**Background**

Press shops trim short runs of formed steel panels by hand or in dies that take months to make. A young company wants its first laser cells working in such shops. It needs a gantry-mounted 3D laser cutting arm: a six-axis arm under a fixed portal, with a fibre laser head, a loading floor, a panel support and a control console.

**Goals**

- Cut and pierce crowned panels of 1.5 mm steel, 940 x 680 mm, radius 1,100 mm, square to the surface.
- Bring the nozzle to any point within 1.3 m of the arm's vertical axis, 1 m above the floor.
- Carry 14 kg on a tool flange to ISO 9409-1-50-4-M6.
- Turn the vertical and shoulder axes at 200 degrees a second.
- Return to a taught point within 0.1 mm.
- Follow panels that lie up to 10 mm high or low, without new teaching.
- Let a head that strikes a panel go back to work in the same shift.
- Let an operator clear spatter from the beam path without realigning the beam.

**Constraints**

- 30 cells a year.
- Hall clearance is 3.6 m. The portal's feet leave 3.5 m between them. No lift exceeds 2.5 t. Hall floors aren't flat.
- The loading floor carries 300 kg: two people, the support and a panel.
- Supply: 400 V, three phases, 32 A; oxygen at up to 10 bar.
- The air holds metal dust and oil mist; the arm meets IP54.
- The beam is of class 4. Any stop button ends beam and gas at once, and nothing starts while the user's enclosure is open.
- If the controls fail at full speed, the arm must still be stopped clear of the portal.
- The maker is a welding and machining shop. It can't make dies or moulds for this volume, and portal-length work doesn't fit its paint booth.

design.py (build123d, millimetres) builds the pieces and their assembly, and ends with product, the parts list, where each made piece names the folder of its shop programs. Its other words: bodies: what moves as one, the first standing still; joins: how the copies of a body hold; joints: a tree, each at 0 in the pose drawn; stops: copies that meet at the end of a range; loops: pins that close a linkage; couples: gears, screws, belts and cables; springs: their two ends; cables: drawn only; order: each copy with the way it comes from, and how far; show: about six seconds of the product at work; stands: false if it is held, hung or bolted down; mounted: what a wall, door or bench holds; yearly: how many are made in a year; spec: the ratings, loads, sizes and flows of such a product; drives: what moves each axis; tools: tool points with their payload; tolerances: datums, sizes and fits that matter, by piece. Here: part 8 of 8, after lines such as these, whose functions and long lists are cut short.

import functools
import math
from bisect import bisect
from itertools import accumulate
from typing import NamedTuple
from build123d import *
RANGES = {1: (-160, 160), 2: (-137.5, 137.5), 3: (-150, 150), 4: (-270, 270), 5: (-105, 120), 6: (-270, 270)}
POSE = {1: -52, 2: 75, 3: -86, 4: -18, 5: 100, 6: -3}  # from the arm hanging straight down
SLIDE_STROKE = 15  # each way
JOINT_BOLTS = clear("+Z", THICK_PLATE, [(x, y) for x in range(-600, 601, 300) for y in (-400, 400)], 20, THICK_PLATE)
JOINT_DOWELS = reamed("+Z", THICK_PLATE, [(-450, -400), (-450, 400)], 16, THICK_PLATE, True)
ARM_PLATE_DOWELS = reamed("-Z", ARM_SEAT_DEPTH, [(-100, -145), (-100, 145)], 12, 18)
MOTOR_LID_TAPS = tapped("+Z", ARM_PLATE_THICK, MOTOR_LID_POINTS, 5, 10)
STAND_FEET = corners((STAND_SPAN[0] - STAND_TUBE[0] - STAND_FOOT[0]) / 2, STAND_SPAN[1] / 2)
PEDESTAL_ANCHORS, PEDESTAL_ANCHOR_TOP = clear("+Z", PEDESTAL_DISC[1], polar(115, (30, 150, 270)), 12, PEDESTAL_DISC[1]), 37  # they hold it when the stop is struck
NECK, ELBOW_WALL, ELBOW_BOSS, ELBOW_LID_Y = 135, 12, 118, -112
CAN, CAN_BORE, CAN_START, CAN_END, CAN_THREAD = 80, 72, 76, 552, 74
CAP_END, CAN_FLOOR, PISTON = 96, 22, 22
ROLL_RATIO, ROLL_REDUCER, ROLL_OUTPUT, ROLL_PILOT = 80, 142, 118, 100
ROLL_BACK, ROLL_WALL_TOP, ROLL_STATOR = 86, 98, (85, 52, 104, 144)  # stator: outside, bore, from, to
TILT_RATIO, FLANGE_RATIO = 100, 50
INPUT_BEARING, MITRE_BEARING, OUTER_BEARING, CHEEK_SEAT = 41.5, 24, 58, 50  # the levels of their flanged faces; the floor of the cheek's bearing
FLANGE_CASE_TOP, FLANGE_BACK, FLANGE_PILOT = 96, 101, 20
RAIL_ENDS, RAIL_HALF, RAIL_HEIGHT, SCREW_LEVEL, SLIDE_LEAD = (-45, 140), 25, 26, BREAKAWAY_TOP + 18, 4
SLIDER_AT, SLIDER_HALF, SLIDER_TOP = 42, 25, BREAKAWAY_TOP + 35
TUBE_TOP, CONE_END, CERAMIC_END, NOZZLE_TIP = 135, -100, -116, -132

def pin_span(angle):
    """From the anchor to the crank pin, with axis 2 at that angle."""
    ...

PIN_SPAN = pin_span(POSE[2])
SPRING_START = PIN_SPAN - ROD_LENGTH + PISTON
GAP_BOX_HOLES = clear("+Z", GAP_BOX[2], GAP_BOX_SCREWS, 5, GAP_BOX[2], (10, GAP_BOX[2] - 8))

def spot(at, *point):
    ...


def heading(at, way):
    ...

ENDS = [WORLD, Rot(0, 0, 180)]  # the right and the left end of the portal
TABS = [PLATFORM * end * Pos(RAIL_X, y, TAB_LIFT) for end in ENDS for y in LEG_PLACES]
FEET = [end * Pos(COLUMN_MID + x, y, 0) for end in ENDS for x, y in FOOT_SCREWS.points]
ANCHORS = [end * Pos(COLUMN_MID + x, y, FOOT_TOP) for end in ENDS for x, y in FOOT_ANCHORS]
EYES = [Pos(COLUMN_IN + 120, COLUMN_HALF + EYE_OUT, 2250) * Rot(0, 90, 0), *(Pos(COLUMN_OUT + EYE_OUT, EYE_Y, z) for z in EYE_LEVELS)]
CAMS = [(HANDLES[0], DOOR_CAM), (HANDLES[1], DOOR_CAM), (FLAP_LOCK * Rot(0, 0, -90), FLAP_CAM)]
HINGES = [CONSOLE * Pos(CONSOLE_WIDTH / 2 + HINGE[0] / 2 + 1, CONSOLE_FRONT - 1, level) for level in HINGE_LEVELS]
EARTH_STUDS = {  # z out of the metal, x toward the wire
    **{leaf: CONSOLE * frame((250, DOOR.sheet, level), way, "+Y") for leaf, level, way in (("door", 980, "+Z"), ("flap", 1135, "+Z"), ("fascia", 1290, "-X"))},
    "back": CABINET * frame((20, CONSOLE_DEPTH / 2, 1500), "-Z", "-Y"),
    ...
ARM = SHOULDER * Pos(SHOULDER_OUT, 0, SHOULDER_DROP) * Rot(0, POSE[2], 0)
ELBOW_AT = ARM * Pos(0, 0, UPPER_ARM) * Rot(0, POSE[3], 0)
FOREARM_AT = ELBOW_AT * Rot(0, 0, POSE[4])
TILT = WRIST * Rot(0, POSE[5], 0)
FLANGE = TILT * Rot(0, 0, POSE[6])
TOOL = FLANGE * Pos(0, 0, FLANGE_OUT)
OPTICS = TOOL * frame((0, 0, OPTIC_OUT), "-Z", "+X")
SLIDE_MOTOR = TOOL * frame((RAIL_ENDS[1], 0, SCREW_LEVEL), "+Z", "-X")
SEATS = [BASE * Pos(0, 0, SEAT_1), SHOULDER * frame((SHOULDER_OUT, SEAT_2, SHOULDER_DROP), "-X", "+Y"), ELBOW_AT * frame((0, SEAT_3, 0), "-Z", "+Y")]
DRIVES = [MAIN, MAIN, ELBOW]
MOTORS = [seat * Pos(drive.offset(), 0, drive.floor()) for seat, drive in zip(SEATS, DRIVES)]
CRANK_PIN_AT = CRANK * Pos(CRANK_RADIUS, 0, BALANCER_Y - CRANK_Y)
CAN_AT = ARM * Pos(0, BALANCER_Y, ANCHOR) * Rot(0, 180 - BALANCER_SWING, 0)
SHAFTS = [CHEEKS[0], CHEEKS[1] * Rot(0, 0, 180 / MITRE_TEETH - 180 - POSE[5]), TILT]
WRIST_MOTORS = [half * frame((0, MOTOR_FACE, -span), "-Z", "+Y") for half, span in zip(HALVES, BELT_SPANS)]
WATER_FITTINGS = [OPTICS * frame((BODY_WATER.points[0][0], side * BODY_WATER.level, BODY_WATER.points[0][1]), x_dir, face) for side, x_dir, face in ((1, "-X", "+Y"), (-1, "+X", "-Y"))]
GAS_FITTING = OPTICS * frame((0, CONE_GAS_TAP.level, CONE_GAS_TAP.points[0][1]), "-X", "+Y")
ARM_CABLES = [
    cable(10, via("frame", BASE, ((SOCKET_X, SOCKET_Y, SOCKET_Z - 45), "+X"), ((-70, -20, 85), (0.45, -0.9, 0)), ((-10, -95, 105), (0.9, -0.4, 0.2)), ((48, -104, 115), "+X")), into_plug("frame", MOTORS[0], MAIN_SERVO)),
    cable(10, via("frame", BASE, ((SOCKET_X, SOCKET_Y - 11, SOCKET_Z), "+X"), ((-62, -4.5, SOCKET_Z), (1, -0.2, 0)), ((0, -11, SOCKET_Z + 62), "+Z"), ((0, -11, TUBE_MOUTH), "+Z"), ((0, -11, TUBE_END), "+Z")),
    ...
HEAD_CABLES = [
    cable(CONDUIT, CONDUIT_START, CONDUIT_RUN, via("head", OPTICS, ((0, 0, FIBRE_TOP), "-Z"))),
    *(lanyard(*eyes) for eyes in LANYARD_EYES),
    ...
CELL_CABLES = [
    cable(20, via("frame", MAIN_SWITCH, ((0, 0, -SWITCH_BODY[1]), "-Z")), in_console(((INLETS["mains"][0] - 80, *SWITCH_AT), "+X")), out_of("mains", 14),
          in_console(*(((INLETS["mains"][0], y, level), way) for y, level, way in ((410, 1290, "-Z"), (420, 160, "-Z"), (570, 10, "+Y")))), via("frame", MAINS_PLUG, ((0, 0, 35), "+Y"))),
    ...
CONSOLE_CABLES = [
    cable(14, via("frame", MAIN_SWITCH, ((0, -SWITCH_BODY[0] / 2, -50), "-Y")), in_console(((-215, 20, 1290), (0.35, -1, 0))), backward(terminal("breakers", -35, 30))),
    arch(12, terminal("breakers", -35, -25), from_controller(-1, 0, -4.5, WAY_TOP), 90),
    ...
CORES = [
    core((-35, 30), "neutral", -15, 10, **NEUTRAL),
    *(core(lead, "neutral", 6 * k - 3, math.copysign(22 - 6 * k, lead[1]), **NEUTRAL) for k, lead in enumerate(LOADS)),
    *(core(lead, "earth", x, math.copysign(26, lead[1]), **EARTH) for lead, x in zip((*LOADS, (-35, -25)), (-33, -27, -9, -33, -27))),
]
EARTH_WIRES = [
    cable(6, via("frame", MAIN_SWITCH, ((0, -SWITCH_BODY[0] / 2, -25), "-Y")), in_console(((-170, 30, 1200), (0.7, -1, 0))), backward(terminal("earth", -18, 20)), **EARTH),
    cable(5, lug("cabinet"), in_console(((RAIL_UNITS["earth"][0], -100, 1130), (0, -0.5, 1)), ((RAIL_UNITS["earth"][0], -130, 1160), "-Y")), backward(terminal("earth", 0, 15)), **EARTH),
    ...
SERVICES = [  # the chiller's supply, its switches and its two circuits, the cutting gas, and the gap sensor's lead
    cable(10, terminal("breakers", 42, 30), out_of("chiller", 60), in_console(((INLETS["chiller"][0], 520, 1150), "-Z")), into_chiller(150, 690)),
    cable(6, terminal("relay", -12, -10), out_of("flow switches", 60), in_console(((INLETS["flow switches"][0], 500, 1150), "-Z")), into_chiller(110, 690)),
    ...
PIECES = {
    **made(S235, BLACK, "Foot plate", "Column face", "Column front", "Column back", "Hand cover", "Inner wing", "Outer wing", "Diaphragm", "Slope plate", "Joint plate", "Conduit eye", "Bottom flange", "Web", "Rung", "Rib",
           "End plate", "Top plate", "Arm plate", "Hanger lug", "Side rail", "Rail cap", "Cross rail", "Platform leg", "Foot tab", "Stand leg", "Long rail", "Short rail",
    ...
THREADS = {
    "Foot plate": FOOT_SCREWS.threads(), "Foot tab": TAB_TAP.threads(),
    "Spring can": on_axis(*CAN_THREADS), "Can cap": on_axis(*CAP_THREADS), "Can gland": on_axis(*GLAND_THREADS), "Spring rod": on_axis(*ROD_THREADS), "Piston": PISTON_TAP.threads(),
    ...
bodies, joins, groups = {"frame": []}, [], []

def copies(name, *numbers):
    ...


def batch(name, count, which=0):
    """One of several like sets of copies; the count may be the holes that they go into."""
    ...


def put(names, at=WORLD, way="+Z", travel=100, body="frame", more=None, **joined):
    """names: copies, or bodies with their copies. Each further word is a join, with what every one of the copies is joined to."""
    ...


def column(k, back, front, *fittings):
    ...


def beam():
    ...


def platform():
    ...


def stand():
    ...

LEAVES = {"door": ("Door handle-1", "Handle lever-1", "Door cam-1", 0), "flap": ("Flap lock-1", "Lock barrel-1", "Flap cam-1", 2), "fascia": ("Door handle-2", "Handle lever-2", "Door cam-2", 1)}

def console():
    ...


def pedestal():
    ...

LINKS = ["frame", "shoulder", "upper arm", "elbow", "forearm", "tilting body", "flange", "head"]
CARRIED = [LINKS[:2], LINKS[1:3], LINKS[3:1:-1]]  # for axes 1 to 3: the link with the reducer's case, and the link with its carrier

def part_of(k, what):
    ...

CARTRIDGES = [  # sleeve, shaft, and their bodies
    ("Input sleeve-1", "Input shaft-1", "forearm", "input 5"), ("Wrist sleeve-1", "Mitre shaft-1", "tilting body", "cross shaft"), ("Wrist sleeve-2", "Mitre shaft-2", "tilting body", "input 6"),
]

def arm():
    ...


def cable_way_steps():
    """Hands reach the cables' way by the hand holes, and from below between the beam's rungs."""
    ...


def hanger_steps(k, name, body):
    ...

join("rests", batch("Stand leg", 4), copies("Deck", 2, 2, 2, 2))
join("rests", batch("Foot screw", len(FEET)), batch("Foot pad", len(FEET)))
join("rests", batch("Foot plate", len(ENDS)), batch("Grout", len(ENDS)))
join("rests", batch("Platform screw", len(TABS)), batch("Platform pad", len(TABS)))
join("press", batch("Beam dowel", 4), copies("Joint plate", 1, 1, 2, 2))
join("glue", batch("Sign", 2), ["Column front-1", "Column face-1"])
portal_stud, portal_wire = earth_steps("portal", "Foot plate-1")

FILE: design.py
order = [
    put(batch("Foot pad", len(FEET))),
    *(put(batch(name, len(ANCHORS))) for name in ("Floor anchor", "Anchor nut", "Anchor washer")),
    put(column(0, "Column back-1", "Column front-1", put("Conduit eye-1", way="+Y", weld="Column back-1"), put(copies("Conduit eye", 2, 3), way="+X", weld="Outer wing-1"), *portal_stud)),
    put(column(1, "Column face-1", "Column face-2")),
    *portal_wire,
    *(put(f"Eye liner-{k + 1}", eye, travel=50, glue=f"Conduit eye-{k + 1}") for k, eye in enumerate(EYES)),
    put(beam()),
    put(batch("Beam dowel", 2 * len(JOINT_DOWELS.points))),
    *(put(batch(name, 2 * len(JOINT_BOLTS.points)), way=way) for name, way in (("Beam washer", "+Z"), ("Beam bolt", "+Z"), ("Beam nut", "-Z"))),
    # Once the grout has set, foot screws and lower nuts are eased, the upper nuts draw the plates down onto it, and the others are run up again.
    *(put(f"Grout-{k + 1}", more={"in_place": "poured"}) for k in range(len(ENDS))),
    *(put(batch(name, len(ANCHORS), 1)) for name in ("Anchor washer", "Anchor nut")),
    put(batch("Base dowel", ARM_PLATE_DOWELS), way="-Z", press="Arm plate-1"),
    put(arm(), way=[(0, 0, -20), (0, -2000, 0)]),
    *(put(batch(name, 2, k), way=[(0, 0, -75), (0, side * 1500, 0)]) for name in ("Base washer", "Base bolt") for k, side in enumerate((1, -1))),
    *(put(part, travel=320) for part in ("Motor gasket-1", "Motor lid-1", batch("Motor lid screw", MOTOR_LID_TAPS))),
    *cable_way_steps(),
    *hanger_steps(0, "Beam hanger", "frame"),
    *hanger_steps(1, "Boom hanger", "shoulder"),
    put(batch("Sign", 2), way="-Y"),
    put("Height controller-1", way="-Y"),
    put(batch("Height controller screw", GAP_BOX_HOLES), way="-Y"),
    put(batch("Platform pad", len(TABS))),
    put(platform(), way=[(0, 0, 10), (0, -3000, 0)]),
    put(stand(), way=[(0, 0, 5), (0, -1500, 0)]),
    put(batch("Stand screw", len(STAND_FEET))),
    put("Setting block-1", rests="Deck-2"),
    put(console(), way="-Y", travel=1500),
    put(batch("Pedestal anchor", PEDESTAL_ANCHORS)),
    put(pedestal()),
    *(put(batch(name, PEDESTAL_ANCHORS)) for name in ("Pedestal washer", "Pedestal nut")),
    put(["Chiller-1", "Mains plug-1"]),
    put("Work panel-1", way=[(0, 0, 3), (-1200, 0, 0)], rests=batch("Stand leg", 4)),
]

# ---------------------------------------------------------------- joints and gearing


def hinge(name, on, moves, at, way="+Z", point=(0, 0, 0), **more):
    return {"name": name, "type": "hinge", "on": on, "moves": moves, "at": spot(at, *point), "axis": heading(at, way), **more}

def spins(body, on, at, level=0):
    return hinge(body, on, body, at, point=(0, 0, level))


def geared(follows, drive, ratio, *between, **more):
    return {"follows": follows, "drive": drive, "ratio": ratio, "between": list(between), **more}


def driven(joint, motor, number, rated, peak, speed, **more):
    return {"joint": joint, "by": [f"{motor} stator-{number}", f"{motor} rotor-{number}"], "rated": rated, "peak": peak, "speed": speed, "brake": True, **more}


def leaf_joints(k, name, swing):
    """A quarter turn of the cam frees the leaf, which a hand swings until it meets the cabinet."""
    lock, spindle, _, number = LEAVES[name]
    return [
        hinge(name, "frame", name, HINGES[2 * k], range=[0, swing], after={f"{name} cam": 90}, holds_by="hand", lifts_off=True),
        hinge(f"{name} cam", name, f"{name} cam", CAMS[number][0], range=[0, 90], holds_by=[lock, spindle]),
    ]


def posed(angles):
    return {f"axis {k + 1}": angle for k, angle in enumerate(angles)}


# The nozzle trims a window out of the panel, square to its crown.
CUT_PATH = [
    (-3.3, 0.9, 5.5, -3, -19.6, -1.9), (-10.5, 0.5, 1.7, -9.4, -16.4, -1), (-18.7, -0.2, 0, -16.9, -14.5, 0.5), (-16.9, -1.8, -4.9, -15.2, -4.4, -4.7), (-14.8, -4.7, -8.1, -13.3, 6, -8.6),
    (-5.2, -3.3, -6.4, -4.7, 4.6, -5.7), (2.7, -1.5, -2.9, 2.4, 0.6, -3.1), (9.1, 0, 2.5, 8.2, -5.3, -1.3), (5.8, 0.9, 6.2, 5.2, -14.3, -2.7), (2.8, 0.9, 11.5, 2.5, -24.2, -2.7),
]
LEAF_SWINGS = {"door": 191, "flap": 215, "fascia": 215}
PARKED = (25, 10, 6, 20, -10, 15)
AXES = [(SEATS[0], "+Z"), (SEATS[1], "+Z"), (SEATS[2], "+Z"), (FOREARM_AT * Pos(0, 0, NECK), "+Z"), (TILT, "+Y"), (FLANGE * Pos(0, 0, FLANGE_CASE_TOP), "+Z")]

product = {
    "name": "Gantry-hung 3D laser cutting arm",
    "yearly": 30,
    "pieces": {name: {**piece, "threads": THREADS[name]} if name in THREADS else piece for name, piece in PIECES.items()},
    "bodies": bodies,
    # In arm and head every screw is set with threadlocker, which also closes threads that go through, and the flanges between links and at the gear cases get liquid sealant.
    # So do the flanges of the wrist's reducers. The gearing of axes 1 to 3 is filled to four fifths with fluid grease; that of axis 4 comes greased and sealed.
    # The wrist is filled to two thirds with oil, and the air over it keeps it at 0.2 bar when warm.
    "joins": joins,
    "joints": [
        *(hinge(f"axis {k + 1}", LINKS[k], LINKS[k + 1], *AXES[k], range=[end - POSE[k + 1] for end in RANGES[k + 1]]) for k in range(6)),
        {"name": "height", "type": "slide", "on": "flange", "moves": "head", "at": spot(TOOL, SLIDER_AT, 0, SCREW_LEVEL), "axis": heading(TOOL, "+X"), "range": [-SLIDE_STROKE, SLIDE_STROKE]},
        *(spins(f"input {k + 1}", CARRIED[k][0], SEATS[k], DRIVES[k].wheel.z_hub) for k in range(3)),
        *(spins(f"rotor {k + 1}", CARRIED[k][0], MOTORS[k]) for k in range(3)),
        spins("rotor 4", "elbow", ELBOW_AT, ROLL_WALL_TOP),
        *(spins(turning, fixed, at, OUTER_BEARING) for (_, _, fixed, turning), at in zip(CARTRIDGES, SHAFTS)),
        *(spins(f"rotor {k + 5}", "forearm", WRIST_MOTORS[k]) for k in range(2)),
        spins("slide rotor", "flange", SLIDE_MOTOR),
        hinge("can", "upper arm", "can", CAN_AT, "+Y"),
        {"name": "rod", "type": "slide", "on": "can", "moves": "rod", "at": spot(CAN_AT, 0, 0, CAN_END), "axis": heading(CAN_AT, "+Z"), "range": [pin_span(angle) - PIN_SPAN for angle in (RANGES[2][1], 0)]},
        *(joint for k, (name, swing) in enumerate(LEAF_SWINGS.items()) for joint in leaf_joints(k, name, swing)),
    ],
    "stops": [{"joint": "height", "at": end, "between": ["Slider-1", "Slide rail-1"]} for end in (-SLIDE_STROKE, SLIDE_STROKE)],
    "loops": [{"between": ["rod", "shoulder"], "at": spot(CRANK_PIN_AT, 0, 0, 0), "axis": heading(ARM, "+Y")}],
    "springs": [{"copy": "Balancer spring-1", "from": ["rod", spot(CAN_AT, 0, 0, SPRING_START)], "to": ["can", spot(CAN_AT, 0, 0, CAN_END - CAN_FLOOR)]}],
    "couples": [
        *(geared(f"input {k + 1}", f"axis {k + 1}", way * DRIVES[k].ratio, part_of(k, "reducer input"), part_of(k, "reducer carrier"), unit=True) for k, way in enumerate((1, 1, -1))),
        *(geared(f"rotor {k + 1}", f"input {k + 1}", -DRIVES[k].wheel.teeth / DRIVES[k].pinion.teeth, part_of(k, "pinion"), part_of(k, "wheel")) for k in range(3)),
        geared("rotor 4", "axis 4", -ROLL_RATIO, "Wave generator-1", "Roll reducer output-1", unit=True),
        geared("input 5", "axis 5", -TILT_RATIO, "Tilt wave generator-1", "Tilt reducer output-1", unit=True),
        {"follows": "rotor 5", "drive": "input 5", "between": ["Motor pulley-1", "Input pulley-1"], "belt": "Tilt belt-1"},
        geared("input 6", "axis 6", -FLANGE_RATIO, "Flange wave generator-1", "Flange reducer output-1", unit=True),
        geared("cross shaft", "input 6", -1, "Mitre gear-1", "Mitre gear-2"),
        {"follows": "rotor 6", "drive": "cross shaft", "between": ["Motor pulley-2", "Input pulley-2"], "belt": "Flange belt-1"},
        geared("slide rotor", "height", 360 / SLIDE_LEAD, "Slide screw-1", "Slider-1", unit=True),
    ],
    "drives": [  # motor's torque x ratio x efficiency: 0.85 for axes 1 to 3, 0.7 for axis 4; in the wrist the reducers set the limit. The balancer adds 190 N m to axis 2 with the arm level.
        driven("axis 1", "Main", 1, 1150, 1500, 200),
        driven("axis 2", "Main", 2, 1150, 2500, 200),
        driven("axis 3", "Elbow", 1, 490, 900, 255),
        driven("axis 4", "Roll", 1, 100, 250, 315),
        driven("axis 5", "Wrist", 1, 45, 100, 360),
        driven("axis 6", "Wrist", 2, 25, 50, 870, **{"with": "axis 5"}),
        driven("height", "Slide", 1, 300, 900, 250),
    ],
    "tools": [{"on": "Tool flange-1", "at": spot(TOOL, 0, 0, 0), "payload_kg": 14}],
    # Supply: 400 V, three phases, neutral and earth, 32 A, from the mains plug through the main switch to the breakers.
    # 400 V, 16 A: the arm controller. Its seven amplifiers (560 V link, 30 A peak) feed one hybrid lead to each motor, with power, earth, brake and resolver cores: six by the interconnect, the slide's beside the conduit.
    # 230 V, 10 A from each phase: the laser source; the chiller; the cooler with the power supply. Their neutral cores return by the neutral terminals.
    # 24 V, 10 A, from the power supply, never switched: the panel computer with buttons and tower, the safety relay, and the controller's 24 V input.
    # From that input go the height controller, the pedestal's buttons and the brake board's hand release, which so works with the arm stopped;
    # with the mains off, a 24 V battery at the hatch's inlet feeds it.
    # The gap sensor's amplifier has its 24 V from the height controller and sends it the gap, by one lead: through the conduit, out at its gland and up the column. The arm controller moves the slide as the height controller says.
    # Both stop buttons, the breakaway switch and the door socket lie in the safety relay's two channels, which the relay feeds itself.
    # The beam is of class 4: until the door switches of the user's enclosure are plugged in there and shut, nothing starts.
    # The relay's instant contacts open the laser's interlock and the gas valve's coil, and have the controller brake the arm on its path; 0.6 s later, the others open the drive contactors and the brakes' supply.
    # The interlock has its own lead to the source. The chiller's switches, one for the source's water and one for the head's, come to the relay's terminals by their lead and lie in series with interlock and valve.
    # The brakes (0.5 to 0.9 A each) are switched by the controller, by way of the brake board, whose 33 V suppressors let them close in 30 ms.
    # The controller opens the gas valve and sets its pressure (0 to 10 V) by a lead of its own.
    # Earth: from the main switch to the terminals; from there the cores of controller, source, cooler, chiller and power supply, and a wire to a stud of its own on cabinet, back and each leaf;
    # pedestal, portal and platform by their studs; the arm by its connector and its motors' leads.
    # Gas: the works' line, the gas unit's valve, the conduit, the cone, the nozzle. Water: one circuit of the chiller through the source, one through the conduit and the head's body.
    "cables": [*ARM_CABLES, *HEAD_CABLES, *CELL_CABLES, *CONSOLE_CABLES, *CORES, *EARTH_WIRES, *SERVICES],
    "order": groups + order,
    "show": [
        {"move": {"height": SLIDE_STROKE}, "seconds": 0.3},
        {"move": {**posed(CUT_PATH[0]), "height": -10}, "seconds": 0.8},
        {"light": True, "seconds": 0.3},
        *({"move": posed(angles), "seconds": 0.3, "steady": True} for angles in CUT_PATH[1:] + CUT_PATH[:1]),
        {"move": {**posed(PARKED), "height": SLIDE_STROKE}, "seconds": 0.9},
        {"move": {**posed([0] * 6), "height": 0}, "seconds": 0.9},
    ],
    # These dowels carry load, and are round. Their holes are reamed with the two pieces screwed together, which then stay a marked pair.
    "tolerances": {"together": [["Base", "Stop block"], ["Shoulder", "Shoulder stop"], ["Main gear case", "Base tube"], ["Main gear case", "Main tube"], ["Elbow gear case", "Elbow tube"]]},
    "stands": False,
    "mounted": batch("Foot pad", len(FEET)) + batch("Platform pad", len(TABS)) + batch("Pedestal anchor", PEDESTAL_ANCHORS),
    "spec": {
        "grams": 5900000,  # estimated, for the whole cell
        "volts": 400,
        "mates": [["Tool flange-1", "PCD 50"]],
        "flows": [
            {"of": "air", "bar": 10, "in": spot(GAS_FITTING, 0, 16, 10), "out": spot(OPTICS, 0, 0, NOZZLE_TIP + 1), "bore": 1.5},
            {"of": "water", "bar": 4, "in": spot(WATER_FITTINGS[0], 0, 0, -6), "out": spot(WATER_FITTINGS[1], 0, 0, -6), "bore": 2},
        ],
    },
}
